We run pharmacies in clinics and want an automated dispensing machine that hands boxed medicines to patients by itself, day and night. It stands in the wall between the waiting hall and the pharmacy.

1. We will order 40 a year. Works cost should stay under 30,000 US dollars each.
2. It must hold at least 320 different medicines and 1,600 cartons, visible from the hall.
3. The cartons come in four formats, in mm (wide x long x high): 64 x 105 x 22, 82 x 115 x 24, 99 x 130 x 26 and 116 x 140 x 32. Each weighs up to 0.3 kg. Rate the handling for 2 kg a trip.
4. A carton must be ready to take within 20 s, from the farthest place in the stock.
5. Room, including handles and controls: 6.6 m long, 2.7 m high, 1.4 m deep. Stocked, it may weigh 2,300 kg.
6. Everything must come in through a doorway 1.3 m wide and 2.6 m high.
7. Patients use a touch screen, a code reader and a receipt printer. The pickup opening lies between 650 and 1,100 mm above the floor.
8. Staff refill it and reach the electrics from the pharmacy side.
9. A person leaning on the front with 500 N must not touch anything that moves, nor may a hand in the pickup opening. Locked public doors hold a 300 N pull at their free edge; the pickup closure holds a 150 N push.
10. Opening any door stops the machine. Nobody can be shut in with it live.
11. Supply: 220 V, 16 A, at most 1,200 W. Network by standard RJ45 plug.
12. Indoors, 10 to 30 °C, no chilled stock. 300 deliveries a day for eight years.
13. The maker is a sheet-metal shop with a small machining section. It cannot machine a welded frame, and there is money for one small mould only.

**Design reasoning**

**364 lanes and one hand**

The stock sets the layout. A motor in every lane is simple, but at even 15 dollars a lane, 320 lanes cost 4,800 dollars before any wiring. I let the cartons slide down sloping lanes by their own weight and send one picker to fetch them.

A shelf 1,217 mm wide takes 13 lanes of the four widths. Four bays of seven shelves give 4 x 7 x 13 = 364 lanes. Six shelves would give 312 and three bays 273, and both miss 320. With four to six cartons in a row, the lanes hold about 1,860.

The lanes fall 20 degrees, so a carton slides while its friction stays under tan 20° = 0.36. It runs on the acetal feet of the lane dividers. These number 392 a machine, or 15,680 a year, so the one mould goes to them. Shelves are 1.2 mm DC01, folded, with a comb at the front and a toothed lip. The dividers clip in at half the comb's 35 mm pitch, so lanes can be set again.

The lips stand 450 mm behind the front. The picker works in the aisle between them and the glass, and staff load the high ends from the pharmacy.

**A straight track on crooked frames**

A single cabinet would not pass the doorway. I split it into five welded S235 tube frames, four of 1,280 mm and a kiosk of 790. Each is about 1,130 deep and 2,350 high without its feet, and they bolt together on site. The skins carry little beyond their own weight, so 1 to 1.5 mm is enough. Every further millimetre on some 25 m² would add nearly 200 kg. The mullions and jambs round the glass doors are folded too, from 1.2 mm DC01, and the doors' rails and clamp strips are milled from 6061 flat bar. Extruded, these parts would need four dies, and the brief has no money for them.

Nobody can machine those frames, so the track must not depend on them. Floor and top beams are 60 x 40 x 6 tube in 6063, one length per frame, on 2 mm shim packs. Slots let them float 5 mm each way along the aisle and 1 mm across. Rail and racks bridge the beam joints, draw the beams into line, and only then are the beams tightened.

I allow 45 kg for the travelling column. At 2 m/s² it needs 90 N. A 400 W servo gives 1.27 N m, times 5 in its reducer, over a pinion radius of 23.9 mm: 266 N. An emergency stop in 0.1 s takes 450 N, and the drive is limited to 500.

Driving only the foot would be cheaper. But a 10 kg carriage at the top of its travel, about 1,670 mm up the column, would bend the 80 x 40 profile 1.9 mm as a cantilever at 2 m/s². Held at both ends, the same load bends it 0.2 mm at most. So an upright shaft turns a pinion at foot and head. With 125 N at the head, its 30 x 2 tube twists by 0.05 mm at the rack. Long belts would do the same, but would need tensioning across five frames.

The lift runs on a 15 mm profile rail. Carriage and load, 10 kg, need 10 x (9.8 + 2) = 118 N at the belt, against the same 266 N. Both servos have brakes.

**Getting one carton over the teeth**

A suction cup needs a clean, flat face and a pump. Instead, two narrow toothed belts on fingers, 35 mm apart, rise through the lip's notches. The picker sits at 10 degrees. A cam of 3.5 mm throw, 41 mm from the fingers' pivot, tips them 10 degrees more, parallel to the lane. The belts then carry the carton out over the teeth. Once two thirds of it have passed, the fingers drop and the teeth stop the next one.

The longest carton has its centre 159 mm from the pivot. With 2 kg there, the cam bears 19.6 x 159 / 41 = 76 N, and about 80 with the fingers. That takes 80 x 0.0035 = 0.28 N m, and the stepper works at 0.4. The finger belts' gearmotor gives 0.3 N m at 7.25 mm, or 41 N; dragging 2 kg at a friction of 0.5 takes 10. The reach axis moves 110 mm. I allow 7 kg on it: 12 N for the slope and 14 N to start, against 35 N from stepper, rack and pinion.

The carton lands on a cross belt between two cleats 141 mm apart, so even the 116 mm format has room. The picker's side plates and tray walls are laser-cut 6061, the blades 304. Shafts and rollers are turned.

**Between the picker and a patient's hand**

The cross belt pushes the carton down a 304 chute, through an inlet and into the pickup bin. A 4 mm aluminium shutter closes the inlet. It weighs about 0.76 kg with its rack, or 7.5 N, and its drive gives 16 N; stalled, it presses with only 40. The polycarbonate flap stays bolted until the shutter is shut again, so hand and picker never share an opening. A light grid sees the carton arrive and go.

The glass is 8 mm. As a beam of 1,685 mm, a closed pair bends 500 x 1685³ / (48EI) = 14 mm under 500 N. The load sits near the lock, so I count on 17. The nearest moving pulley passes about 33 mm behind the lock's thumb turn. Glass of 6 mm would bend 2.4 times as far and use up that gap. Solenoid locks pin both leaves at top and bottom. The kiosk door latches at three points.

**Cables, and people in the aisle**

One cable chain lies in a trough and is fed at mid-length, which halves it; a smaller one climbs the column. The picker has its own controller board, so a single lead serves all its motors and sensors. That lead crosses the reach stroke in a free arch.

The breaker, filter, drives and computer sit on one galvanised plate behind the service door. Opening any door makes the drives brake and then lose their torque. A bulkhead parts the space behind the service door from the picker, but the brief excepts no door. So this one has the same coded switch as the loading doors, in series with theirs, and work at the electrics halts deliveries. From outside, only a key switch releases the glass doors' solenoid locks, and whoever enters takes the key along. A stop cord runs the length of the aisle, and the guard locks have escape releases.

**Building it**

Frames are welded, coated, levelled and bolted. Beams, rail and racks follow, then the column with its lift. The picker is built on a bench and screwed to the lift. Then come kiosk, shelves, panels, glass and rear doors. Shelves lift off four shoulder screws and slide out at the back. Large panels do not fit a tumbler, so their cut edges are brushed by hand.

**Check against the brief**

The model that follows has no cure for two misses named below: the work from the hall, and the motors that stay live when a door opens. Its release waits for the buyer's answer about the first and for a change that mends the second.

- Cost: not costed; the parts and hours must be priced against the 30,000 dollars before release. The shared picker, folded sheet, stock tube, a stock column profile and the single mould serve it.
- Stock: met, 364 lanes for 320 medicines and about 1,860 cartons for 1,600, all behind glass.
- Cartons: the four formats fit their lanes with 2.5 to 3.5 mm to spare. The drives have margin at 2 kg. Sliding and landing are to be tested.
- Time: 5.2 m takes 5.7 s each way. Picking takes 2.7 s, handing over 0.6, sliding about 1, shutter and bolt 2.1: about 18 s. The drive goes slowly over the last 100 mm before its buffers, which adds about 0.6 s. The margin is thin, so this is to be tested.
- Room: met, about 5,930 x 2,405 x 1,270 mm over hinges, handles and stop button, in 6,600 x 2,700 x 1,400.
- Mass: about 1,400 kg empty, by estimate, and 560 kg of the heaviest cartons, so 1,960 of the 2,300 kg allowed. Met, to be weighed.
- Doorway: met, a frame goes in end first, about 1,130 x 2,350 mm through 1,300 x 2,600.
- Patient side: screen, reader and printer are fitted; the opening lies at 825 to 975 mm, between the 650 and 1,100 asked. Met.
- Refilling and electrics from the pharmacy: met for the lanes and the control plate. Everything in the aisle and on or behind the kiosk door is reached from the hall, from the picker and both servos to the printer, the screen and the reject bin. That misses the brief, and a cure would mean a new kiosk and aisle: will the buyer let staff work on all of these from the hall?
- Leaning: at the glass, met on paper with half the gap left; to be tested. How far the kiosk's sheet front bends is not worked out yet. Hand in the opening: provided for by the interlock; to be tested.
- Door pull: the kiosk's keepers see about 63 MPa at 300 N, and the glass doors' locks are rated for 1,300 N. But the kiosk's keepers are screwed through slots that run in the direction of the pull, so they can slip by a millimetre or two. Their screws' grip needs a sum, and this and the flap at 150 N are to be tested.
- Stopping: for people in the aisle it is provided for; to be tested. But when the kiosk door or a rear door opens, only the two servo drives lose their torque. The picker's motors and the shutter keep their 24 V, and the shutter still closes. That misses the brief: these doors must cut those motors too, and the shutter then needs another way to shut.
- Power: 250 W travel, 200 W lift and 307 W at 24 V leave 440 W for losses. To be tested. The RJ45 socket is in the back.
- Temperature: each frame has a fan. To be tested.
- Life: 876,000 deliveries. For the belts, gearmotors and flap bolt this is not shown, and their makers' ratings must be checked against it. The chains and the picker's lead are to be tested.
- Maker: no frame is machined, there is one mould, and no part needs a die of its own. But 32 door rails and clamp strips a machine make 1,280 milled pieces a year. Whether the small machining section has the hours for them has still to be worked out.

Some weak spots stay open. A carton of an in-between width can miss the dividers' feet and drag on the painted shelf, so any new format must first be tried. The cross belt must stay hard and smooth, or a carton's nose sticks and it stays propped; trials must show how worn it may get. The floor beam sags about 1.1 mm at mid-bay, so every lane is taught singly. There is no stop button on the public face; the nearest is behind the kiosk door. Whether the hall needs one is for the risk assessment to settle.

design.py (build123d, millimetres) builds the pieces and their assembly, and ends with product, the parts list, where each made piece names the folder of its shop programs. Its other words: bodies: what moves as one, the first standing still; joins: how the copies of a body hold; joints: a tree, each at 0 in the pose drawn; stops: copies that meet at the end of a range; loops: pins that close a linkage; couples: gears, screws, belts and cables; followers: pushed along until they touch; cables: drawn only; order: each copy with the way it comes from, and how far; show: about six seconds of the product at work; carries: the load of its use; yearly: how many are made in a year; spec: the ratings, loads, sizes and flows of such a product; drives: what moves each axis; tools: tool points with their payload; tolerances: datums, sizes and fits that matter, by piece. Part 1 of 7:

FILE: design.py
"""Self-service medicine dispenser: four glazed bays of gravity lanes, a travelling column with a picker, and a kiosk."""
import math
from collections import Counter, defaultdict
from contextlib import contextmanager
from itertools import accumulate

from build123d import *


RIGHT, LEFT, BACK, FRONT, UP, DOWN = (1, 0, 0), (-1, 0, 0), (0, 1, 0), (0, -1, 0), (0, 0, 1), (0, 0, -1)


def grid(xs, ys):
    return [(x, y) for x in xs for y in ys]


def about(centre, across, high):
    """The corners of a rectangular hole pattern."""
    return grid(sorted({centre[0] - across / 2, centre[0] + across / 2}), sorted({centre[1] - high / 2, centre[1] + high / 2}))


def swung(point, degrees, origin=(0, 0)):
    """A point of a slanted frame, in the upright one."""
    c, s = math.cos(math.radians(degrees)), math.sin(math.radians(degrees))
    return origin[0] + point[0] * c - point[1] * s, origin[1] + point[0] * s + point[1] * c


# Screws; on the column, the picker and the shutter every screw and sensor is set with medium thread locker
PITCH = {3: 0.5, 4: 0.7, 5: 0.8, 6: 1, 8: 1.25, 10: 1.5, 16: 2}
CLEAR = {3: 3.4, 4: 4.5, 5: 5.5, 6: 6.6, 8: 9, 10: 11}
PILOT = 3.8  # for ST4.8 tapping screws
CLINCH = {3: (4.2, 6.3, 1.5), 4: (5.4, 7.9, 2)}  # self-clinching nuts: hole, body, height
RIVET_NUT_D, RIVET_NUT_HEAD, RIVET_NUT_L, RIVET_NUT_THREAD = 9, 10.6, 14, 6.5  # M6, countersunk
STUD_D, STUD_PLAY, STUD_THREAD, SHOULDERS = 8, 0.4, 9.5, {"Short shoulder screw": 2, "Long shoulder screw": 6}  # with a tapping thread

# Cabinet
BAYS, BAY, KIOSK, HEIGHT = 4, 1280, 790, 2400
DEPTH = 1130
KIOSK_X = BAYS * BAY
LENGTH = KIOSK_X + KIOSK
FACE_T, SKIN_T, SEAM = 1.2, 1, 1.5  # front panels, outer skins, half the gap between panels
FACE_D, WRAP = 20, 56  # depth of a front panel's rim, and of the flanges that reach the frame
EDGE_BREAK = 0.3  # on the outer panels' cut edges and the posts' sawn ends; too large to tumble, they are brushed at the bench
BASE_Z = 50  # underside of the frames
POST_W, POST_D, TUBE_H, TUBE_WALL, TUBE_R = 30, 40, 60, 2, 2
RACK_Y = 450  # lips and rack posts stand this far behind the front; a carton 70 high leans 20 out over its lip, and clears the column
AISLE_Y, REAR_Y = FACE_D + POST_D, DEPTH - POST_D
DECK_Z, HEAD_Z = BASE_Z + TUBE_H, HEIGHT - TUBE_H  # top of the base tubes, underside of the top tubes
FIX_Y = 42  # line of the screws behind the front
FRONT_FIX_Z = (150, 500, 1350, 1900)
BULKHEAD_FIX_Z = (160, 860, 1590, 2290)
TUBE_Z = (BASE_Z + TUBE_H / 2, HEIGHT - TUBE_H / 2)  # middles of the base and top tubes
END_FIX_Y, END_FIX_Z = (260, 790), (TUBE_Z[0], 540, 970, 1480, 1930, TUBE_Z[1])  # the end panels are screwed all round
HEADER_FIX = 100  # from the frame's sides
TROUGH_FIX_Y, ROOF_FIX_Y = 104, 1020
AISLE_BOLT_Y, RACK_BOLT_Y, BOLT_Z, SLEEVE_D, SLEEVE_WALL = (220,), (560, 940), 35, 20, 4.5  # M10 bolts between frames
SLEEVE_CHAMFER = 1.5
FOOT_PLATE, FOOT_PLATE_T, FOOT_IN = 90, 8, 28
PLINTH_Z = 15
GRIP_LAP, GRIP_LIP, GRIP_GAP, GRIP_PLAY, GRIP_IN = 22, 11, 2, 0.5, POST_W + 10  # a rail on a front panel's back hooks over a frame tube
SILL_HOLE, SILL_HOLE_D = (BAY / 2, FIX_Y), 12  # for the lead of the lower guard lock
CORD_Z, CORD_OUT, CORD_SWITCH_L, CORD_SWITCH_SPAN = 2050, 20, 90, 56  # a stop cord runs along the aisle, behind the doors' upper rails
CEILING_Z, CEILING_BACK, CEILING_RIM, CEILING_FIX = 2080, DEPTH - 6, 40, 25
VENTS, VENT_PITCH, VENT_W, VENT_L = 14, 80, 30, 590  # slots in a rack's ceiling
FAN_Y, FAN_SIZE, FAN_T, FAN_HOLES = 170, 120, 25, 105
DUCT_L, DUCT_W, DUCT_H = 380, 30, 16

# Glass doors
DOOR_Z0, DOOR_Z1, DOOR_GAP = 332, 2078, 4
DOOR_MID, DOOR_HALF = (DOOR_Z0 + DOOR_Z1) / 2, (DOOR_Z1 - DOOR_Z0) / 2
LEAF_PLAY = 1  # under the upper pivot plate, for the welded frame's scatter
LEAF_MID, LEAF_HALF = DOOR_MID - LEAF_PLAY / 2, DOOR_HALF - LEAF_PLAY / 2
SILL_Z, LINTEL_Z = DOOR_Z0 - DOOR_GAP, DOOR_Z1 + DOOR_GAP
HEADER_Z = LINTEL_Z + 22
PIVOT_X, PIVOT_Y, PIVOT_FIX, PIVOT_T = 55, 12, (0, 26), 3
LEAF_HEEL, LEAF_EDGE, GLASS_T = -20, 582, 8  # a leaf's edges, from its pivot; 500 N at the lock bends a pair 17 mm
RAIL_H, RAIL_T, GROOVE_W, GROOVE_D = 45, 20, GLASS_T + 2, 16
REBATE_Y, REBATE_H, HEEL_H, STRIP_GAP, SQUEEZE = 2, 31, 3, 1, 0.15  # the clamp strip rocks on its heel and squeezes the rubber
RAIL_SCREWS, RAIL_SCREW_Z = (12, 42, 280, 552), 22
BARREL_D, BARREL_L, BARREL_THREAD = 7, 11, 9.5  # the heads outside are those of plain sleeve nuts; the screws go in from inside
LEAF_SWING, MULLION_PLAY = 130, 0.4  # a stay ends the swing before the rails reach the mullion
STAY_PIN, STAY_STUD, STAY_W, STAY_T, STAY_SPAN = (130, FIX_Y - PIVOT_Y), (230, FIX_Y - PIVOT_Y), 18, 3, 24  # from the pivot
STAY_OPEN = math.dist(swung(STAY_PIN, -LEAF_SWING), STAY_STUD)
HANDLE_X, HANDLE_L, HANDLE_D, HANDLE_SPAN, HANDLE_OUT = 440, 220, 22, 160, 42
DISC_D, DISC_T = 22, 2  # a handle's feet, and the steel discs behind the glass
LOCK_W, LOCK_H, LOCK_WEB, LOCK_THROW = 64, 100, 1.5, 16
SWITCH_SPAN, LED_Z, DUCT_Z = 70, LINTEL_Z + 11, LINTEL_Z + 35  # a door switch's screws, light bar and cable duct
ACTUATOR_T, ACTUATOR_SEAT, DOOR_STOP_T = 7, 2.8, 2
FITTING_Z, FITTING_H, FITTING_T = 38, 12, 4  # feet of the stay and the guard tongue, on the upper rail's back
GUARD_X, GUARD_TONGUE, GUARD_EYE, GUARD_FOOT_SPAN = LEAF_EDGE - 24, 32, 22, 30
GUARD_SPAN, GUARD_BACK, GUARD_THROW = 96, AISLE_Y - 1, 10  # guard locks under the lintel and on the sill pin both leaves to the frame
DOOR_STOPS = about((BAY / 2, FIX_Y), 220, 0)  # one for each leaf, beside the lower guard lock

# Shelves
TIERS, TIER_PITCH, FIRST_TIER, SLOPE = 7, 210, 386, 20
OPENING, SHELF_PLAY = BAY - 2 * POST_W, (0.5, 2.5)  # left and right of a shelf, for the coats and the welded frame's scatter
SHELF_W, SHELF_T, SHELF_SIDE, SHELF_HEM = OPENING - sum(SHELF_PLAY), 1.2, 34, 25
SHELF_X = POST_W + SHELF_PLAY[0] + SHELF_W / 2
SHELF_L = 708
COMB, SLOTS, SLOT_W = 35, 34, 18
SLOT_L = 95
TOOTH_H, NOTCH_D, LIP_DROP = 10, 16, 40  # above and below the deck's front edge
LIP_BOX, LIP_BOX_W, LIP_LAP = 115, 1200, 16  # the lip folds back under the comb and up to the deck
SHELF_FIX = ((18, -22), (690, -22))  # the shoulder screws that a shelf drops on, along and below the deck
DIVIDER_FROM, DIVIDER_TO, DIVIDER_H, DIVIDER_T = 6, 686, 30, 3
GLIDE_W, GLIDE_H, CLIP_W, CLIP_SPAN, BARB = 16, 2, 3.5, 10, 0.8
HOOK_Y, HOOK_L, HOOK_TOE, HOOK_SLIDE = 103, 10, 4, 3
# Lane widths in half pitches of the comb. Each group begins and ends on a tine, and every lane's middle lies
# within a quarter pitch of one, so that a carton's weight falls between the two fingers.
LANES = ((7, 5), (5, 6, 5), (4,), (5, 6, 6, 5), (4,), (5, 5))
END_LANES = (*LANES[:-1], (4, 4))  # the left bay's lanes begin one tine later, which gives the column room to stop
CARTONS = {4: (64, 105, 22, 6), 5: (82, 115, 24, 5), 6: (99, 130, 26, 5), 7: (116, 140, 32, 4)}  # wide, long, high, count
CARTON_COLOURS = {"White": "#f4f4f0", "Green": "#46a06e", "Blue": "#3f86c8", "Ivory": "#e8e4d0", "Yellow": "#e2c04a", "Red": "#d0605a"}
PICK_LANE, PICK_LIFT, DELIVERY_LIFT = (BAYS // 2, TIERS // 2, 4), 3.5, 825
TIER_Z = [FIRST_TIER + k * TIER_PITCH for k in range(TIERS)]
RACK_HOLES, REAR_HOLES = ([swung(fix, SLOPE, (RACK_Y + SHELF_T, z)) for z in TIER_Z] for fix in SHELF_FIX)
END_HOLES = grid((FIX_Y, RACK_Y + POST_D / 2, REAR_Y + POST_D / 2), END_FIX_Z) + grid(END_FIX_Y, TUBE_Z)

# Kiosk front; devices are placed from the middle of the door
SEAM_X, KIOSK_DOOR_T = 332, 1.5
STILE = 20  # square tube behind the door's shutting edge
KIOSK_DOOR_W = KIOSK - SEAM_X - 2 * SEAM
KIOSK_DOOR_X = LENGTH - KIOSK_DOOR_W / 2
SCREEN_Z, SCREEN_W, SCREEN_H, PICTURE = 1495, 300, 495, (268, 477)  # 21.5 inch, 16:9
SCREEN_CASE, SCREEN_D, VESA = (315, 519), 36, 100  # behind the door; VESA 100, M4
SCREEN_FIX, SCREEN_POST_L, DOOR_EARTH_Z = 180, 240, -95  # two posts on the door's back take the screen's bracket
CAMERA_AT, CAMERA_SIZE = (0, 1843), (58, 15)
GRILLES, GRILLE_SIZE, GRILLE_SPAN, GRILLE_T = about((0, 1790), 218, 0), (82, 55), 68, 3
PRINTER_AT, PRINTER_SIZE = (-34, 1115), (105, 100)
SCANNER_AT, SCANNER_SIZE = (128, 1076), (60, 50)
PLUG_WELD_D, PLUG_WELDS = 6, grid([SEAM_X / 2 + dx for dx in (-120, 0, 120)], [12])  # between the kiosk's front and header
SIGN_AT, SIGN_SIZE, SIGN_T = (SCANNER_AT[0], 1172), (110, 68), 3
LATCH_AT, LATCH_SIZE, LATCH_SPAN, TONGUE_T = (-153, 1120), (58, 108), 70, 4
KEEPER_Y, KEEPER_L, KEEPER_H, KEEPER_T = KIOSK_DOOR_T + STILE, 56, 80, 4
KEEPER_FIX_Y, TONGUE_Y = 48, KEEPER_Y + KEEPER_T
KEEPER_HOLES = about((KEEPER_FIX_Y, LATCH_AT[1]), 0, 50)
# The kiosk door's latch also throws two rods behind keepers at the door's head and foot; places count from the latch
ROD_D, ROD_L, ROD_EYE, ROD_EYE_T, ROD_PIN, ROD_PLAY = 8, 910, 13, 3, 6, 0.2
ROD_PINS, ROD_GUIDES = [swung((17, 0), turn) for turn in (-45, 135)], about((-50, 0), 0, 1764)
ROD_Y, ROD_GUIDE_H, ROD_KEEPER_L, ROD_KEEPER_H = TONGUE_Y + TONGUE_T + ROD_PLAY, 32, 40, 50
STILE_X = (STILE - KIOSK_DOOR_W) / 2
ROD_GUIDE_FIX = about((STILE_X - LATCH_AT[0] - ROD_GUIDES[0][0], 0), 0, 18)
ROD_KEEPERS, ROD_KEEPER_FIX = about((0, LATCH_AT[1]), 0, 1854), about((KEEPER_FIX_Y, 0), 0, 30)
ROD_KEEPER_HOLES = [(y, middle + z) for _, middle in ROD_KEEPERS for y, z in ROD_KEEPER_FIX]
DEVICE_RIM = 5  # screws of the devices, from their edges
HATCH_Z, BEZEL_SIZE, BEZEL_T, HATCH_SIZE = 900, (300, 215), 10, (230, 150)
BEZEL_BREAK = 0.5  # on the bezel's front edges, which the customer's hand passes
HATCH_SWITCH, HATCH_SWITCH_SPAN = (24, 36, 10.5), 22  # safety switches of the flap and the shutter
BEZEL_HOLES, FLAP_SWITCH = grid((-140, 140), (-90, 75, 95)), (138, -55)
FLAP_SWITCH_HOLES = about(FLAP_SWITCH, 0, HATCH_SWITCH_SPAN)
FLAP_W, FLAP_H, FLAP_T, FLAP_Y, FLAP_Z, FLAP_SWING = 244, 170, 6, 7, 985, 100
FLAP_PIN_SEAT, FLAP_BLOCK_T = 2.98, 10  # for a 3 mm grooved pin
FLAP_LOCK, FLAP_LOCK_Z, FLAP_LOCK_EAR = (28, 50, 23), 812, 2  # a solenoid bolt rises behind the middle of the flap's lower edge
FLAP_LOCK_FIX, FLAP_BOLT_D, FLAP_BOLT_THROW = about((0, -7), 44, 0), 8, 10
FLAP_LOCK_HOLES = [(x, FLAP_LOCK_Z - HATCH_Z + z) for x, z in FLAP_LOCK_FIX]
FLAP_BOLT_Y = FLAP_Y + (FLAP_T + FLAP_BOLT_D) / 2 + 1 - KIOSK_DOOR_T
HINGE_Z, KNUCKLE_D, KNUCKLE_L, KIOSK_SWING = (300, 1050, 1750), 12, 30, 200

# The back stands in the pharmacy, behind the wall: a loading door for each bay, and a service door over the electrics
# Places on a door count from its frame's left side, seen from behind, and from its own lower edge.
LOADING_Z, SERVICE_Z, REAR_DOOR_H, REAR_EDGE, REAR_RIM = 580, 790, 1580, 14, FACE_D - 1
REAR_STILE_X, REAR_STILE_Z = POST_W + 2 * SEAM + STILE / 2, (25, REAR_DOOR_H - 35)
REAR_LATCH, REAR_SWITCH_Z, REAR_HINGE_Z = (POST_W + KIOSK_DOOR_X + LATCH_AT[0] - KIOSK_X - SEAM_X, REAR_DOOR_H / 2), 580, (200, 1000, 1380)
REAR_SWING, LAST_SWING = 116, 148  # until a door meets its neighbour, and the last one its frame
LOWER_ROWS, SUPPLY_ROWS, UPPER_ROWS, EDGE_FIX = END_FIX_Z[:2], (*END_FIX_Z[:2], SERVICE_Z - 40), (2200, TUBE_Z[1]), 400

# Travel: beams, rail and racks; places on the column count from the middle of the fingers
PARK_X, FIRST_LANE_X = KIOSK_X + 235, round(SHELF_X - (SLOTS / 2 - 3) * COMB)
PARK_OVERRUN, LANE_OVERRUN = 10, 30  # from the outermost working places to the buffers
X_TRAVEL = PARK_X - FIRST_LANE_X + LANE_OVERRUN
BEAM_W, BEAM_H, BEAM_WALL, BEAM_FACE = 60, 40, 6, 343
SHIM_T, BEAM_SLOT, BEAM_ACCESS = 2, (18, 8, 3), (23, 13, 5)  # a beam floats on its welded frame: 5 each way along it, 1 across, and 2 in height by its shims
BEAM_WASHER, BEAM_WASHER_T = (20, 12, 3), 4
FLOOR_BEAM_Z, TOP_BEAM_Z = DECK_Z + SHIM_T, HEAD_Z - SHIM_T  # the faces that lie on the shims
X_RAIL_Y, X_RAIL_Z = BEAM_FACE - BEAM_W / 2, FLOOR_BEAM_Z + BEAM_H
FLOOR_FIX_Y, TOP_FIX_Y = X_RAIL_Y - 17, BEAM_FACE - BEAM_H / 2
FRAMES = [(k * BAY, BAY) for k in range(BAYS)] + [(KIOSK_X, KIOSK)]
CROSS_X = [x for x0, width in FRAMES for x in (x0 + POST_W / 2, x0 + width - POST_W / 2)]
# Each frame has its own beams; the lengths of rail and rack, a bay long and a short one last, bridge the joints and line them up
X_RAIL_FROM, X_RAIL_REST, X_RACK_FROM, X_RACK_REST = 160, 500, 340, 320
CP, X_TEETH, X_RACK, X_RACK_HOLES, X_RACK_THREAD, WHEEL_HUB = 5, 30, 15, 160, 8, (38, 10)  # CP5 racks 15 x 15, tapped from the back
X_MODULE = CP / math.pi
X_PITCH_LINE = BEAM_FACE + X_RACK - X_MODULE
# Profile rails: rail width, height, waist, hole pitch, screw, counterbore, its depth; block top, gap, width, length, holes along, across, depth
GUIDES = {20: ((20, 17.5, 14.6, 60, 5, 9.5, 8.5), (30, 4.6, 44, 77.5, 36, 32, 6)),
          15: ((15, 15, 11, 60, 4, 7.5, 5.3), (28, 4.3, 34, 61.4, 26, 26, 5)),
          12: ((12, 8, 10, 25, 3, 6, 4.5), (13, 3, 27, 45.4, 20, 20, 3.5))}
# HTD 5M belts and 30-tooth pulleys; GT2 belts and 20-tooth pulleys
HTD_PITCH, HTD_TEETH, HTD_OD, HTD_BACK, HTD_W, HTD_FLANGE, HTD_HUB = 5, 30, 46.6, 1.2, 25, 51, 8
HTD_R = HTD_PITCH * HTD_TEETH / (2 * math.pi)
GT2_TEETH, GT2_OD, GT2_BELT_D, GT2_W, GT2_L, GT2_MID = 20, 12.2, 13.5, 6, 16, 11.5
SERVO_PILOT, SERVO_HOLES, SERVO_SHAFT, KEY_W, KEY_TOP = 50, [swung((35, 0), 45 + 90 * k) for k in range(4)], 14, 5, 9  # 60 mm flange
REDUCER_L, SERVO_L = 85, 140
BUFFER_D, BUFFER_H, STOP_T, SENSOR_L = 30, 30, 8, 22
END_STOP, UPPER_STOP, TOP_STOP = (80, 60), (80, 40), (50, 75)  # legs of their rolled angles

# Column and trolleys
COLUMN_U, COLUMN_Y, COLUMN_W, COLUMN_D, COLUMN_L, PORT_THREAD = 150, 385, 40, 80, 2056, 22
SLOT_Y, SLOT_LIP, SLOT_DEEP = (COLUMN_Y - 20, COLUMN_Y + 20), 4.5, 12.2  # slot 8
COLUMN_LEFT, COLUMN_RIGHT, COLUMN_BACK = COLUMN_U - COLUMN_W / 2, COLUMN_U + COLUMN_W / 2, COLUMN_Y + COLUMN_D / 2
TROLLEY_T, TROLLEY_U, CROWN_U, TROLLEY_FRONT = 12, (55, 410), (COLUMN_LEFT, 335), 270
TROLLEY_Z = X_RAIL_Z + GUIDES[20][1][0]
FOOT_Z = TROLLEY_Z + TROLLEY_T
CROWN_Z = FOOT_Z + COLUMN_L
X_BLOCKS = [(100, X_RAIL_Y), (300, X_RAIL_Y)]
SHAFT_AT, STAGE_C, STAGE_W = (270, X_PITCH_LINE + X_TEETH * X_MODULE / 2), 100, 15
X_SERVO_AT = (SHAFT_AT[0] + STAGE_C, SHAFT_AT[1])
SHAFT_D, SHAFT_WALL, STUB_PLUG, STUB_COLLAR, STUB_SEAT, STUB_END, KEY_L = 30, 2, 20, 6, 48, 67, 63
UNIT_BOLTS, UNIT_BORE = 90, 15  # UCFL202
HUB_HOLE = 40  # in the lower trolley, 3.5 clear of the driven pulley's hub all round
TOP_ROLLERS = [(200, BEAM_FACE + 14), (200, BEAM_FACE - BEAM_H - 14)]
ROLLER_POST, IDLER_POST = (18, 8), (9, 30)  # shoulder, and the stack of 6001 bearings on it
X_CHAIN, Z_CHAIN = (56, 25, 55, 50), (40, 20, 38, 35)  # wide, high, bend radius, pitch
TROUGH_T, X_CHAIN_U, X_CHAIN_Y, CHAIN_END = 2, 330, 142, 70
TROUGH_W, TROUGH_H, TROUGH_EAR = X_CHAIN[0] + 4 + 2 * TROUGH_T, 2 * X_CHAIN[1], 28  # it also guides the upper run, where that glides
TROUGH_FRONT, TROUGH_BACK = X_CHAIN_Y - TROUGH_W / 2, X_CHAIN_Y + TROUGH_W / 2
X_BEND = (X_CHAIN_U, X_CHAIN_Y, DECK_Z + TROUGH_T + X_CHAIN[1] / 2 + X_CHAIN[2])
X_CHAIN_RUN, Z_CHAIN_RUN = X_TRAVEL // 100 * 50 + 150, 770
FEED_X, FEED_Z, FEED_SLOT = PARK_X + X_CHAIN_U - X_CHAIN_RUN - 70, TROUGH_T + X_CHAIN[1] / 2, (90, 12)
CABLE_TRAY_X, CABLE_TRAY_Y, CABLE_TRAY_L = FEED_X + 80, X_CHAIN_Y + 100, X_CHAIN_RUN
CABLE_TRAY_HOLES = [(x, CABLE_TRAY_Y) for x in CROSS_X if 0 < x - CABLE_TRAY_X < CABLE_TRAY_L]
ARM_T, ARM_STEP_Y, ARM_HOLES = 4, 250, about((X_CHAIN_U - 55, 282), 24, 0)
BAR_PITCH, BAR_GAP, BAR_SPAN, BAR_COUNT = BAY // 5, 4, 140, 8  # glide bars carry the upper run on, beyond the chain's fixed end
BAR_X = [(FEED_X // BAR_PITCH - k - 0.5) * BAR_PITCH for k in range(BAR_COUNT)]

# Lift
Z_TRAVEL, LIFT_OVERRUN = 1400, 15
PICKER_Y, PICKER_Z, PICKER_TILT = 259, 342, 10  # the fingers' pivot, parked
Z_RAIL_FROM, Z_RAIL_L = 355, 1620
LIFT_T, LIFT_FRONT, LIFT_TOP = 8, 272, PICKER_Z + 228
LIFT_OUT = COLUMN_LEFT - GUIDES[15][1][0]
LIFT_IN = LIFT_OUT - LIFT_T
Z_BLOCKS = [(SLOT_Y[1], LIFT_TOP - 165), (SLOT_Y[1], LIFT_TOP - 45)]
Z_BUFFER_AT, Z_SENSOR_AT = (LIFT_IN + LIFT_T / 2, 385), (LIFT_IN + LIFT_T / 2, 412)
TOP_STOP_Z = LIFT_TOP + Z_TRAVEL + BUFFER_H
TOP_STOP_FIX = (30, 55)
Z_BELT_U, Z_BELT_Y, IDLER_Z, HOIST_Z, MOUNT_T = 146, 306, 250, 2180, 10
HOIST_HOLES, IDLER_HOLES = about((COLUMN_Y, HOIST_Z), 40, 60), about((COLUMN_Y, IDLER_Z), 40, 50)
JACK_Z, MOUNT_H = 307, 90
ANCHOR_Y, ANCHOR_Z, ANCHOR_H = Z_BELT_Y + HTD_R + HTD_BACK, LIFT_TOP - 75, 100
CLAMP_HOLES, CLAMP_T = about((Z_BELT_U, ANCHOR_Z), 36, 70), 8
ANCHOR_HOLES = about((ANCHOR_Y + MOUNT_T / 2, ANCHOR_Z), 0, 40)
Z_CHAIN_U, Z_CHAIN_Z = 202, 440
Z_CHAIN_Y = ANCHOR_Y - Z_CHAIN[1] / 2 + Z_CHAIN[2]
GUIDE_Y, GUIDE_Z, GUIDE_FIX_Z = Z_CHAIN_Y + Z_CHAIN[2] + Z_CHAIN[1] / 2, (390, 1250), (560, 890, 1220)
GUIDE_DUCT, COLUMN_DUCT = (195, 790), (408, 1690)  # middles of the cable ducts

# Picker, in its own frame: origin on the fingers' pivot, y into the lane
REACH, REACH_RAIL_L, REACH_RAIL_FROM, REACH_BLOCK = 110, 156, 8, (31, -22)  # the rail passes behind chute and reject bin
CHEEK_T, WALL_T = 8, 5
CHEEK_OUT = LIFT_IN - GUIDES[12][1][0]
CHEEK_IN = CHEEK_OUT - CHEEK_T
TRAY_FRONT, TRAY_BACK, PICKER_FLOOR, ARM_TOP, CHEEK_TOP = -169, -1, -102, -65, 22
BACK_WALL_Z = (-57, -14)  # it stays under the finger belts, which end over the tray
STEP_Y = TRAY_BACK + WALL_T
CHEEK = [(TRAY_FRONT, PICKER_FLOOR), (54, PICKER_FLOOR), (61, -40), (61, CHEEK_TOP), (STEP_Y, CHEEK_TOP), (STEP_Y, ARM_TOP), (TRAY_FRONT, ARM_TOP)]
CHEEK_WINDOW, CHEEK_BOSS = (-89, -83), 11
BACK_WALL_FIX, FRONT_WALL_FIX, COVER_FIX = (-20, -51.5), (-72, -92), (-144, -34)
STOP_PIN, STOP_PIN_SEAT, REACH_PINION, REACH_TEETH = (38, 5), 5.97, (28, -73), 18
MODULE, RACK_W, RACK_H, RACK_HOLE = 1, 8, 10, -5.5  # holes, from the pitch line
REACH_RACK, REACH_RACK_HOLES = (-3, 38), (0, 55, 110)  # ends, in teeth from the pinion
STEPPER_SIZE, STEPPER_L, STEPPER_HOLES, STEPPER_PILOT, STEPPER_SHAFT = 42.3, 48, 31, 22, 20  # NEMA 17
GEARMOTOR_D, GEARMOTOR_L, GEARMOTOR_BOSS, GEARMOTOR_SHAFT = 32, 74, 16, 22
GEARMOTOR_HOLES = [swung((13, 0), 45 + 90 * k) for k in range(4)]
SLIDING_PILOT, SLIDING_HOLE, THICK_WASHER = GEARMOTOR_BOSS + 1.5, 4.5, 1  # a belt's gearmotor shifts to tension it
CAM_D, CAM_W, CAM_THROW, CAM_THREAD, FORK_T, FORK_LIFT = 52, 12, 3.5, 12, 10, 11
FOLLOWER_AT, FOLLOWER_D, FOLLOWER_W, FOLLOWER_PIN, FOLLOWER_SEAT = (41, -1), 13, 5, (4, 40), 3.97  # a 624 bearing rolls on the cam
FOLLOWER_SPACER, FOLLOWER_FLOAT = (4.2, 6, 3), 0.5  # it slides on an h8 pin that is tight in the fork only; two spacers locate its inner ring
CAM_AT = (FOLLOWER_AT[0], FOLLOWER_AT[1] + CAM_THROW - (CAM_D + FOLLOWER_D) / 2)
CAM_MOTOR_U, CAM_BRACKET_T, CAM_BRACKET_HOLES = STEPPER_SHAFT - CAM_W / 2, 2, [(-4, -20), (-4, -44)]
FINGER_C, FINGER_BELT_D, FINGER_HUB, PRONG_W = 160, 14.5, 13, 7
LUG_HALF, LUG_END, LUG_CHAMFER, BRIDGE_END = 11.9, -5.5, 2, 56
BLADE_T, BLADE_H, BLADE_SCREWS, BLADE_SHIFT = 1.5, 12.5, (76, 141), 1  # the blades slide on their screws to tension the belt
HOLD_BACK = 2  # the blades' smooth tips stand this far beyond the belts, and hold the next carton back
FINGER_DRIVE_C, FINGER_DRIVE_ANGLE = 80, -83
FINGER_MOTOR = swung((FINGER_DRIVE_C, 0), FINGER_DRIVE_ANGLE)
FINGER_PULLEY_U, FINGER_DRIVE_U, SET_SCREW_Z = COMB / 2 + GT2_MID, -84, 3.5
AXLE_D, AXLE_FLAT, AXLE_BEARING, CLIP_GROOVE, END_FLOAT = 6, 2.5, 13, 5, 0.6  # F686 bearings
AXLE_SEAT = AXLE_BEARING - 0.01  # N7
BRACKET_U, BRACKET_T, BRACKET_LEG, BRACKET_NOSE = 30, 8, 8, 6  # carries the shaft's short end, clear of the carton's way out
BRACKET_HOLES = grid([BRACKET_U + BRACKET_T / 2], (-20, -44))
SHAFT_CLIPS = (-CHEEK_OUT - 1.1, BRACKET_U + BRACKET_T + 1.1)
FINGER_SHAFT = (FINGER_DRIVE_U - GT2_L, SHAFT_CLIPS[1] + 2.9)
FINGER_FLATS = (FINGER_DRIVE_U - SET_SCREW_Z, SET_SCREW_Z - FINGER_PULLEY_U, FINGER_PULLEY_U - SET_SCREW_Z)
FLAT_L = 6
ROLLER_D, ROLLER_Z, ROLLER_U, TRAY_BELT_W, TRAY_BELT_T, DRIVE_JOURNAL, IDLE_JOURNAL = 22, -37, (-72, 72), 160, 1, 22, 4
TRAY_MID, ROLLER_C = (TRAY_FRONT + TRAY_BACK) / 2, ROLLER_U[1] - ROLLER_U[0]
CLEAT_H, CLEAT_L, CLEAT_T = 12, 140, 3  # the carton rides between two cleats; half a lap of the belt delivers it and brings up the other two
TRAY_STEP = round(180 + 360 * ROLLER_C / (math.pi * (ROLLER_D + TRAY_BELT_T)))
BEAD_W, BEAD_H, BEAD_PLAY = 5, 3, 0.5  # a guide strip inside the belt runs in a groove of each roller, and between the halves of the bed
TRAY_DRIVE_C, TRAY_DRIVE_ANGLE = 59, 227
TRAY_MOTOR = swung((TRAY_DRIVE_C, 0), TRAY_DRIVE_ANGLE, (ROLLER_U[1], ROLLER_Z))
TRAY_END, BED_T, BED_HOLES = 84, 1.5, about((0, -38), 88, 0)
# Cam, slide and tray belt find home by inductive sensors; the flags are the heads of two M6 screws, and steel tags in the cleats
FLAG_D, FLAG_GAP, CAM_FLAG_R, LEAD_HOLE = 6, 1.5, 18, 10
CARTON_SENSOR, CAM_SENSOR, REACH_SENSOR = (25, 15), (CAM_AT[0], CAM_AT[1] - CAM_FLAG_R), (15, -43)
CAM_SENSOR_U, REACH_SENSOR_U = -CAM_W / 2 - FLAG_D - FLAG_GAP, LIFT_IN - FLAG_D - FLAG_GAP  # their faces
TAG_D, TAG_R, RUN_ON = 7, 20, 4  # the tray's sensor meets the tag early, by the way that the belt takes to stop
TRAY_SENSOR, TRAY_SENSOR_Y, TRAY_LEAD = (ROLLER_U[0] + RUN_ON, ROLLER_Z - TAG_R - 1.5), TRAY_MID - CLEAT_L / 2 - FLAG_GAP, (-50, -78)
SENSOR_BRACKET_U, SENSOR_BRACKET_HOLES = -21, grid([-34], (-22, -36))
BOARD_SIZE, BOARD_T, BOARD_HOLES, STANDOFF, COVER_T = (80, 120), 1.6, about((0, 0), 70, 110), 8, 1.5
PICKER_BOARD = (-31, -94)
# Two clips hold the picker's lead, on the lift plate's top edge and on the motor cheek, outside its belt; only the arch between them flexes
PICKER_LEAD_D, P_CLIP_R, P_CLIP_W, P_CLIP_ARM, P_CLIP_EAR, ARCH_RISE = 6, 4.5, 9, 10, 1, 140
LIFT_CLIP = (LIFT_IN + LIFT_T / 2, Z_CHAIN_Y - Z_CHAIN[2] + P_CLIP_ARM, LIFT_TOP)
CHEEK_CLIP, CLIP_SPACER = (9, 16), (4.3, 8, 22)
NODE_PLUGS = [(-33, 0), (22, 53), (2, 53), (-16, 53), (33, 18), (-33, -20), (-33, 18), (-33, 32), (-33, -34)]  # supply and bus, 2 steppers, 2 bridges, 4 sensors

# Inside the kiosk
BIN_X, BIN_WALL_T, CARRIER_T, BIN_T = KIOSK_X + 425, 4, 4, 1.2
CARRIER_X = LENGTH - POST_W - CARRIER_T
BIN_W = CARRIER_X - BIN_X - BIN_WALL_T
BIN_FRONT, BIN_BACK, BIN_FLOOR, BIN_LIP, BIN_TOP, HOOD_Y, HOOD_Z = 14, 292, 740, 812, 1228, 70, 1000
BIN_RIM, WALL_BACK = 22, 307
BEAMS, BEAM_PITCH, GRID_Z, GRID_SIZE, GRID_SPAN = 15, 20, BIN_FLOOR + 10, (320, 14, 9), 304  # a light grid over the bin's floor sees the flattest carton
BIN_HOLES = [(BIN_BACK - 14, 800), (BIN_BACK - 14, 960), (70, BIN_FLOOR + 14)]
HOOD_HOLES = [(110, BIN_TOP - 14), (250, BIN_TOP - 14)]
INLET_Y, INLET_Z = (88, 266), (1042, 1200)
CHUTE_X, CHUTE_Z, CHUTE_SLOPE, CHUTE_HOLES = PARK_X + PARK_OVERRUN + TRAY_END + 7, 1050, 30, grid((120, 236), (1020,))
SPACER_T, SPACER_H, SHUTTER_LAP = 6, 25, 10  # the shutter drops between chute and wall, below the sill, so that no finger gets under it
SHUTTER_Y, SHUTTER_Z, SHUTTER_T, SHUTTER_TRAVEL, SHUTTER_PLAY = (70, 296), (INLET_Z[0] - SHUTTER_LAP, 1295), 4, 180, 0.2
SHUTTER_TEETH, SHUTTER_PINION, SHUTTER_RACK, SHUTTER_RACK_HOLES = 30, (62, 1255), (-3, 61), (0, 90, 180)
SHUTTER_MOTOR_HOLES = [swung((13, 0), 90 * k, SHUTTER_PINION) for k in (1, 2, 3)]
RUNNER_L, RUNNER_W, RUNNER_T, RUNNER_LAP, RUNNER_Z, RUNNER_FIX = 150, 14, 8, 5, (1155, 1355), 55
SHUTTER_STOP, SHUTTER_SWITCH = (273, SHUTTER_Z[1] + SHUTTER_TRAVEL + 3.5), (280, SHUTTER_Z[0] - HATCH_SWITCH[1] / 2 - 2)
SHUTTER_SWITCH_HOLES = about(SHUTTER_SWITCH, 0, HATCH_SWITCH_SPAN)
WALL_SENSORS = [(180, SHUTTER_Z[1] + 7), (180, SHUTTER_Z[1] + SHUTTER_TRAVEL - 7)]
CHECK_CAMERA = (180, 1515)
REJECT_Z, REJECT_H, REJECT_PLAY, CRADLE_T, CRADLE_TAB = 430, 100, 3, 2, 26
CRADLE_Y = (INLET_Y[0] - REJECT_PLAY, INLET_Y[1])
REJECT_HOLES = grid((CRADLE_Y[0] - CRADLE_TAB + 10, CRADLE_Y[1] + CRADLE_TAB - 10), (REJECT_Z + 35, REJECT_Z + REJECT_H - 12))
KIOSK_SWITCH = (FIX_Y + 1, 1700)
KIOSK_SWITCH_HOLES = about(KIOSK_SWITCH, 0, SWITCH_SPAN)
JAMB_HOLES = [(FIX_Y, z) for z in FRONT_FIX_Z]
CARRIER_HOLES = [(FIX_Y, z) for z in FRONT_FIX_Z[1:3]] + [(y - REAR_Y + RACK_Y, z) for y, z in REAR_HOLES[:5:4]]
BULKHEAD_Y = RACK_Y + POST_D
GROMMETS, PARTITION_GROMMET, GROMMET_D = [(KIOSK - 90, 260), (KIOSK - 90, 1990)], (1020, 2150), 80
PLATE_T, PLATE_Y, PLATE_Z = 2, BULKHEAD_Y + 25, (800, 1700)
DIN_AT, DIN_L = (300, 1600), 400  # 35 mm top-hat rail
DIN_UNITS = {"Breaker": (185, 36), "Contactor": (250, 45), "Safety relay": (314, 45), "Terminal row": (400, 90)}
# Units on the control plate: places, width, height, depth
PLATE_UNITS = {"Servo drive": ([(150, 1300), (230, 1300)], 45, 160, 150), "Power supply": ([(400, 1300)], 115, 215, 30),
               "Computer": ([(600, 1300)], 150, 200, 55), "Mains filter": ([(600, 1600)], 50, 85, 40)}
EAR = 7  # their screws, beyond the case
KIOSK_BOARD, GLAND_AT, EARTH_AT = (400, 960), (140, 300), (400, 1675)
ISOLATOR_AT, ISOLATOR_SIZE, ISOLATOR_D = (140, 680), (72, 72), 60
NETWORK_AT, COUPLER_L, COUPLER_FLANGE, RJ45 = (600, 680), 30, 4, (11.9, 6.8, 14)  # the clinic's network plugs in outside; jacks to IEC 60603-7
STOP_AT, STOP_SPAN, BUTTON_SPAN = (280, 680), 80, 48  # stop and reset buttons, outside on the supply panel
STATION_AT = (615, 1500)  # stop button, key switch and reset button for the aisle, on the bulkhead behind the kiosk door
# Earth studs in the sheets round the mains: place on the inner face, the way in, and the way that the lug points
EARTH_STUDS = {"Partition": ((TUBE_R + SKIN_T, 600, 1900), RIGHT, DOWN), "Supply panel": ((60, DEPTH, 700), FRONT, UP),
               "Service panel": ((100, DEPTH + FACE_D - KIOSK_DOOR_T, 1900), FRONT, DOWN), "End panel": ((KIOSK, 600, 1900), LEFT, DOWN),
               "Kiosk roof": ((388, 660, HEIGHT), DOWN, FRONT)}
LUG_L, LUG_T = 20, 1.5


# ---------------------------------------------------------------- features

def on_x(x, points):
    return [(x, y, z) for y, z in points]


def on_y(y, points):
    return [(x, y, z) for x, z in points]


def on_z(z, points):
    return [(x, y, z) for x, y in points]


def moved(centre, points):
    return [(centre[0] + x, centre[1] + y) for x, y in points]


def front_plane(y=0):
    """Sketch plane seen from the front: x to the right, y up."""
    return Plane.XZ.offset(-y)


def field(x0, x1, y0, y1, radius=0, mode=Mode.ADD):
    with Locations(((x0 + x1) / 2, (y0 + y1) / 2)):
        if radius:
            RectangleRounded(x1 - x0, y1 - y0, radius, mode=mode)
        else:
            Rectangle(x1 - x0, y1 - y0, mode=mode)


def outline(points, mode=Mode.ADD):
    clockwise = sum(a[0] * b[1] - a[1] * b[0] for a, b in zip(points, [*points[1:], points[0]])) < 0
    Polygon(*(points[::-1] if clockwise else points), align=None, mode=mode)


def holes(d, points):
    with Locations(*points):
        Circle(d / 2, mode=Mode.SUBTRACT)


def slots(length, width, points, rotation=0):
    with Locations(*points):
        SlotOverall(length, width, rotation=rotation, mode=Mode.SUBTRACT)


def windows(wide, high, points):
    with Locations(*points):
        Rectangle(wide, high, mode=Mode.SUBTRACT)


def block(x0, x1, y0, y1, z0, z1, mode=Mode.ADD):
    with Locations((x0, y0, z0)):
        Box(x1 - x0, y1 - y0, z1 - z0, align=Align.MIN, mode=mode)


def boss(d, length, points, way=UP, mode=Mode.ADD):
    with Locations(*[Plane(p, z_dir=way) for p in points]):
        Cylinder(d / 2, length, align=(Align.CENTER, Align.CENTER, Align.MIN), mode=mode)


def drill(d, depth, points, way=DOWN):
    boss(d, depth, points, way, Mode.SUBTRACT)


def blind_thread(d, depth, points, way):
    """A tapped hole, drilled three pitches deeper than its thread."""
    drill(d, depth, points, way)
    drill(round(d - PITCH[d], 1), depth + 3 * PITCH[d], points, way)


def turned(profile):
    """Revolves (radius, z) corners about z."""
    with BuildSketch(Plane.XZ) as half:
        outline(profile)
    revolve(half.sketch, Axis.Z)


def folded(plane, path, t):
    """Section of a folded sheet, t thick to the left of the path, with an inside radius of t."""
    path = [Vector(p) for p in path]
    ways = [(b - a).normalized() for a, b in zip(path, path[1:])]
    lefts = [Vector(-w.Y, w.X) for w in ways]
    with BuildSketch(plane) as section:
        with BuildLine():
            for side in (0, t):
                last = path[0] + lefts[0] * side
                for corner, a, b in zip(path[1:], lefts, lefts[1:]):
                    to_centre = 2 * t if a.cross(b).Z > 0 else -t
                    centre = corner + (a + b) * (to_centre / (1 + a.dot(b)))
                    arc = [centre + n * (side - to_centre) for n in (a, (a + b).normalized(), b)]
                    if (arc[0] - last).length > 1e-6:
                        Line(last, arc[0])
                    ThreePointArc(*arc)
                    last = arc[2]
                Line(last, path[-1] + lefts[-1] * side)
            for k in (0, -1):
                Line(path[k], path[k] + lefts[k] * t)
        make_face()
    return section.sketch


def flange(a, b, out, up, height, t):
    """A square flange whose outer corner runs from a to b; the face that carries it ends 2 t short of that line."""
    run = Vector(b) - Vector(a)
    plane = Plane(a, x_dir=out, z_dir=Vector(out).cross(Vector(up)))
    extrude(folded(plane, [(-2 * t, 0), (0, 0), (0, height)], t), amount=run.length, dir=run.normalized())


def rim(x0, x1, z0, z1, t, sides):
    """Flanges that turn back from a front panel's edges; sides gives each edge its depth and its inset from the corners."""
    for out, (depth, inset) in sides.items():
        inset = inset or 2 * t
        if out in (LEFT, RIGHT):
            ends = [(x0 if out == LEFT else x1, 0, z) for z in (z0 + inset, z1 - inset)]
        else:
            ends = [(x, 0, z0 if out == DOWN else z1) for x in (x0 + inset, x1 - inset)]
        flange(*ends, out, BACK, depth, t)


def deburred(sheet, t, edge):
    """Breaks a panel's cut edges on both faces, in its flat and in each flange; round holes are covered. With edge = 0 it stays as cut."""
    if not edge:
        return sheet
    skins = sheet.faces().filter_by(lambda face: 2 * face.area > t * face.outer_wire().length)
    borders = Counter(e for face in skins for e in face.edges())
    cuts = [e.center() for e, faces in borders.items() if faces == 1 and not e.is_closed]
    with BuildPart() as flat:
        extrude(max(skins, key=lambda face: face.outer_wire().length), amount=-t)
    with BuildPart() as panel:
        for solid in (flat.solid(), *(sheet - flat.part).solids()):
            raw = [e for e in solid.edges() if e.center() in cuts]
            add(solid.chamfer(edge, None, raw) if raw else solid)
    return panel.part


def box_section(plane, wide, high, wall):
    with BuildSketch(plane) as section:
        RectangleRounded(wide, high, TUBE_R)
        Rectangle(wide - 2 * wall, high - 2 * wall, mode=Mode.SUBTRACT)
    return section.sketch


def hexagon(plane, across):
    with BuildSketch(plane) as section:
        RegularPolygon(across / 2, 6, major_radius=False)
    return section.sketch


def rail_holes(size, length, start=0):
    pitch = GUIDES[size][0][3]
    gaps = (length - 20) // pitch
    return [start + length / 2 + pitch * (k - gaps / 2) for k in range(gaps + 1)]


def rack_holes(length):
    return range(X_RACK_HOLES // 2, length, X_RACK_HOLES)


def in_frame(width, points):
    """Of places along the machine, those that a bay's piece or the kiosk's must have; the bays' pieces are all alike."""
    return sorted({(x % BAY, *rest) for x, *rest in points if (x < KIOSK_X) == (width == BAY)})


def block_holes(size, centres, upright=False):
    along, across = GUIDES[size][1][4:6]
    return [p for c in centres for p in (about(c, across, along) if upright else about(c, along, across))]


def device_holes(at, size):
    return about(at, size[0] - 2 * DEVICE_RIM, 0)


def device_window(size):
    return size[0] - 19, size[1] - 3


def device_cutout(at, size):
    windows(*device_window(size), [at])
    holes(CLEAR[3], device_holes(at, size))


def latch_cutout(at):
    holes(23, [at])
    holes(CLEAR[4], about(at, 0, LATCH_SPAN))


def header_holes(width):
    return [(x, FIX_Y) for x in (HEADER_FIX, (width - SWITCH_SPAN) / 2, (width + SWITCH_SPAN) / 2, width - HEADER_FIX)]


def roof_holes(width):
    return grid((POST_W / 2, width - POST_W / 2), (TROUGH_FIX_Y, ROOF_FIX_Y))


def back_holes(width, rows=BULKHEAD_FIX_Z):
    """Screws in the posts, and two more in each row that lies on a base or top tube."""
    return grid((POST_W / 2, width - POST_W / 2), rows) + [p for z in rows if z in TUBE_Z for p in about((width / 2, z), EDGE_FIX, 0)]


def fan_at(width):
    return width / 2, FAN_Y if width == BAY else DEPTH - 2 * FAN_Y


def chain_holes(chain, length):
    """The two screws in the end link of a cable chain, from the middle of its bend."""
    return about((15 - length, 0), 0, chain[0] - 24)


PIVOT_HOLES = [(x, FIX_Y) for fix in PIVOT_FIX for x in (PIVOT_X + fix, BAY - PIVOT_X - fix)]
DOOR_STOP_HOLES, GUARD_HOLES = [p for middle in DOOR_STOPS for p in about(middle, SWITCH_SPAN, 0)], about((BAY / 2, FIX_Y), GUARD_SPAN, 0)
STAY_HOLES = about((BAY / 2, FIX_Y), BAY - 2 * (PIVOT_X + STAY_STUD[0]), 0)
FITTING_HOLES = about((STAY_PIN[0], FITTING_Z), STAY_SPAN, 0) + about((GUARD_X, FITTING_Z), GUARD_FOOT_SPAN, 0)
CEILING_HOLES = grid((RACK_Y + POST_D / 2, CEILING_BACK - POST_D / 2), (CEILING_Z + CEILING_FIX,))
LOCKING_HOLES = [(DEPTH + FACE_D - y, z) for z0 in (LOADING_Z, SERVICE_Z) for y, z in moved((0, z0 + REAR_LATCH[1] - LATCH_AT[1]), KEEPER_HOLES)]
LOCKING_HOLES += [p for z0 in (LOADING_Z, SERVICE_Z) for p in about((DEPTH + FACE_D - KIOSK_SWITCH[0], z0 + REAR_SWITCH_Z), 0, SWITCH_SPAN)]
X_CHAIN_FIX = moved((PARK_X + X_CHAIN_U, X_CHAIN_Y), chain_holes(X_CHAIN, X_CHAIN_RUN))
Z_CHAIN_FIX = [(Z_CHAIN_U + u, Z_CHAIN_Z - s) for s, u in chain_holes(Z_CHAIN, Z_CHAIN_RUN)]
X_STOPS, UPPER_STOPS = ((PARK_X - X_TRAVEL + left - BUFFER_H, PARK_X + PARK_OVERRUN + right + BUFFER_H) for left, right in (TROLLEY_U, CROWN_U))
X_STOP_HOLES, X_STOP_UP, X_STOP_SENSOR = about((40, 0), 0, 30), TROLLEY_Z + TROLLEY_T / 2 - X_RAIL_Z, 24
UPPER_STOP_HOLES, UPPER_STOP_DOWN = about((45, 0), 40, 0), TOP_BEAM_Z - BEAM_W - CROWN_Z - TROLLEY_T / 2
X_RAILS, X_RACKS = ([(first + x0, BAY if width == BAY else rest) for x0, width in FRAMES]
                    for first, rest in ((X_RAIL_FROM, X_RAIL_REST), (X_RACK_FROM, X_RACK_REST)))
X_RAIL_FIX = [x for start, length in X_RAILS for x in rail_holes(20, length, start)]
X_RACK_FIX = [start + x for start, length in X_RACKS for x in rack_holes(length)]
WHEEL_OUT = STUB_END - WHEEL_HUB[1] - X_RACK / 2
LOW_RACK_Z, TOP_RACK_Z = TROLLEY_Z - WHEEL_OUT, CROWN_Z + TROLLEY_T + WHEEL_OUT

# ---------------------------------------------------------------- frames

def post(side_holes, back_z=(), z0=BASE_Z, z1=HEIGHT):
    with BuildPart() as tube:
        extrude(box_section(Plane.XY.offset(z0), POST_W, POST_D, TUBE_WALL), amount=z1 - z0)
        chamfer(tube.faces().filter_by(Axis.Z).edges(), EDGE_BREAK)
        drill(PILOT, POST_W, on_x(POST_W / 2, side_holes), LEFT)
        if back_z:
            drill(PILOT, TUBE_WALL, [(0, POST_D / 2, z) for z in back_z], FRONT)
    return tube.part


def make_front_post():
    return post([(FIX_Y - FACE_D - POST_D / 2, z) for z in FRONT_FIX_Z[1:] + END_FIX_Z], [CORD_Z])


def make_kiosk_post():
    sides = moved((-FACE_D - POST_D / 2, 0), JAMB_HOLES + KIOSK_SWITCH_HOLES + KEEPER_HOLES + ROD_KEEPER_HOLES)
    return post(sides, [z for _, z in about((0, CORD_Z), 0, CORD_SWITCH_SPAN)], DECK_Z, HEAD_Z)


def make_rack_post():
    return post(moved((-RACK_Y - POST_D / 2, 0), RACK_HOLES + CEILING_HOLES[:1]) + grid([0], END_FIX_Z))


def make_rear_post():
    sides = moved((-REAR_Y - POST_D / 2, 0), REAR_HOLES + CEILING_HOLES[1:] + LOCKING_HOLES) + grid([0], END_FIX_Z)
    return post(sides, BULKHEAD_FIX_Z + SUPPLY_ROWS + UPPER_ROWS)


def long_tube(width):
    with BuildPart() as tube:
        extrude(box_section(Plane.YZ.offset(POST_W), POST_D, TUBE_H, TUBE_WALL), amount=width - 2 * POST_W)
        drill(PILOT, TUBE_WALL, on_z(TUBE_H / 2, moved((0, -FACE_D - POST_D / 2), header_holes(width))))
        drill(PILOT, TUBE_WALL, on_y(POST_D / 2, about((width / 2, 0), EDGE_FIX, 0)), FRONT)
    return tube.part


def make_bay_tube():
    return long_tube(BAY)


def make_kiosk_tube():
    return long_tube(KIOSK)


def make_door_beam():
    """Sill and, turned over, lintel."""
    with BuildPart() as tube:
        extrude(box_section(Plane.YZ.offset(POST_W), POST_D, TUBE_H, TUBE_WALL), amount=OPENING)
        drill(PILOT, TUBE_WALL, on_z(TUBE_H / 2, moved((0, -FACE_D - POST_D / 2), PIVOT_HOLES + DOOR_STOP_HOLES + GUARD_HOLES + STAY_HOLES)))
        drill(SILL_HOLE_D, TUBE_H, on_z(TUBE_H / 2, moved((0, -FACE_D - POST_D / 2), [SILL_HOLE])))
    return tube.part


def make_aisle_tube():
    with BuildPart() as tube:
        extrude(box_section(front_plane(RACK_Y), POST_W, TUBE_H, TUBE_WALL), amount=RACK_Y - AISLE_Y)
        drill(SLEEVE_D, POST_W, [(POST_W / 2, y, BOLT_Z - TUBE_H / 2) for y in AISLE_BOLT_Y], LEFT)
        with Locations(*[(0, y, TUBE_H / 2) for y in (FLOOR_FIX_Y, TOP_FIX_Y)]):
            CounterSinkHole(RIVET_NUT_D / 2, RIVET_NUT_HEAD / 2, TUBE_WALL, 90)
        drill(PILOT, TUBE_H, [(0, TROUGH_FIX_Y, TUBE_H / 2)])
        drill(PILOT, TUBE_WALL, [(0, CABLE_TRAY_Y, TUBE_H / 2)])
        drill(PILOT, POST_W, [(POST_W / 2, END_FIX_Y[0], 0)], LEFT)
    return tube.part


def make_rack_tube():
    with BuildPart() as tube:
        extrude(box_section(front_plane(REAR_Y), POST_W, TUBE_H, TUBE_WALL), amount=REAR_Y - BULKHEAD_Y)
        drill(SLEEVE_D, POST_W, [(POST_W / 2, y, BOLT_Z - TUBE_H / 2) for y in RACK_BOLT_Y], LEFT)
        drill(PILOT, TUBE_WALL, [(0, ROOF_FIX_Y, -TUBE_H / 2)], UP)
        drill(PILOT, POST_W, [(POST_W / 2, END_FIX_Y[1], 0)], LEFT)
    return tube.part


def make_bolt_sleeve():
    """Keeps the bolt between two frames from crushing their tubes; its chamfers take the weld, which is dressed flush."""
    with BuildPart() as sleeve:
        boss(SLEEVE_D, POST_W, [(0, 0, -POST_W / 2)])
        chamfer(sleeve.edges().filter_by(GeomType.CIRCLE), SLEEVE_CHAMFER)
        Hole(SLEEVE_D / 2 - SLEEVE_WALL)
    return sleeve.part


def make_foot_plate():
    with BuildPart() as plate:
        with BuildSketch():
            outline([(0, 0), (FOOT_PLATE, 0), (FOOT_PLATE, 15), (15, FOOT_PLATE), (0, FOOT_PLATE)])
            holes(16, [(FOOT_IN, FOOT_IN)])
        extrude(amount=FOOT_PLATE_T)
    return plate.part


def floor_pan(width):
    with BuildPart() as pan:
        with BuildSketch():
            field(POST_W, width - POST_W, AISLE_Y, REAR_Y)
            holes(20, grid((POST_W + FOOT_IN, width - POST_W - FOOT_IN), (AISLE_Y + FOOT_IN, REAR_Y - FOOT_IN)))
        extrude(amount=SKIN_T)
    return pan.part


def make_bay_floor():
    return floor_pan(BAY)


def make_kiosk_floor():
    return floor_pan(KIOSK)


def make_partition():
    with BuildPart() as sheet:
        with BuildSketch(Plane.YZ):
            field(BULKHEAD_Y, REAR_Y, DECK_Z, HEAD_Z)
            holes(CLEAR[4], [EARTH_STUDS["Partition"][0][1:]])
            holes(GROMMET_D, [PARTITION_GROMMET])
        extrude(amount=SKIN_T)
    return sheet.part


# ---------------------------------------------------------------- panels

def make_header(edge=EDGE_BREAK):
    t, top = FACE_T, HEIGHT + FACE_T
    with BuildPart() as panel:
        with BuildSketch(front_plane(t)):
            field(SEAM + 2 * t, BAY - SEAM - 2 * t, HEADER_Z + 2 * t, top - 2 * t)
        extrude(amount=t)
        rim(SEAM, BAY - SEAM, HEADER_Z, top, t, {LEFT: (FACE_D, 0), RIGHT: (FACE_D, 0), UP: (WRAP, 0), DOWN: (FACE_D, 0)})
        drill(CLEAR[5], t, on_z(top, header_holes(BAY)))
    return deburred(panel.part, t, edge)


def make_head_trim(edge=EDGE_BREAK):
    """The top of a bay's surround, under the header."""
    t = FACE_T
    with BuildPart() as trim:
        with BuildSketch(front_plane(t)):
            field(0.2, BAY - 0.2, LINTEL_Z + 2 * t, HEADER_Z)
        extrude(amount=t)
        rim(SEAM, BAY - SEAM, LINTEL_Z, HEADER_Z, t, {DOWN: (WRAP, POST_W)})
        drill(CLEAR[5], t, on_z(LINTEL_Z, PIVOT_HOLES + GUARD_HOLES + STAY_HOLES), UP)
    return deburred(trim.part, t, edge)
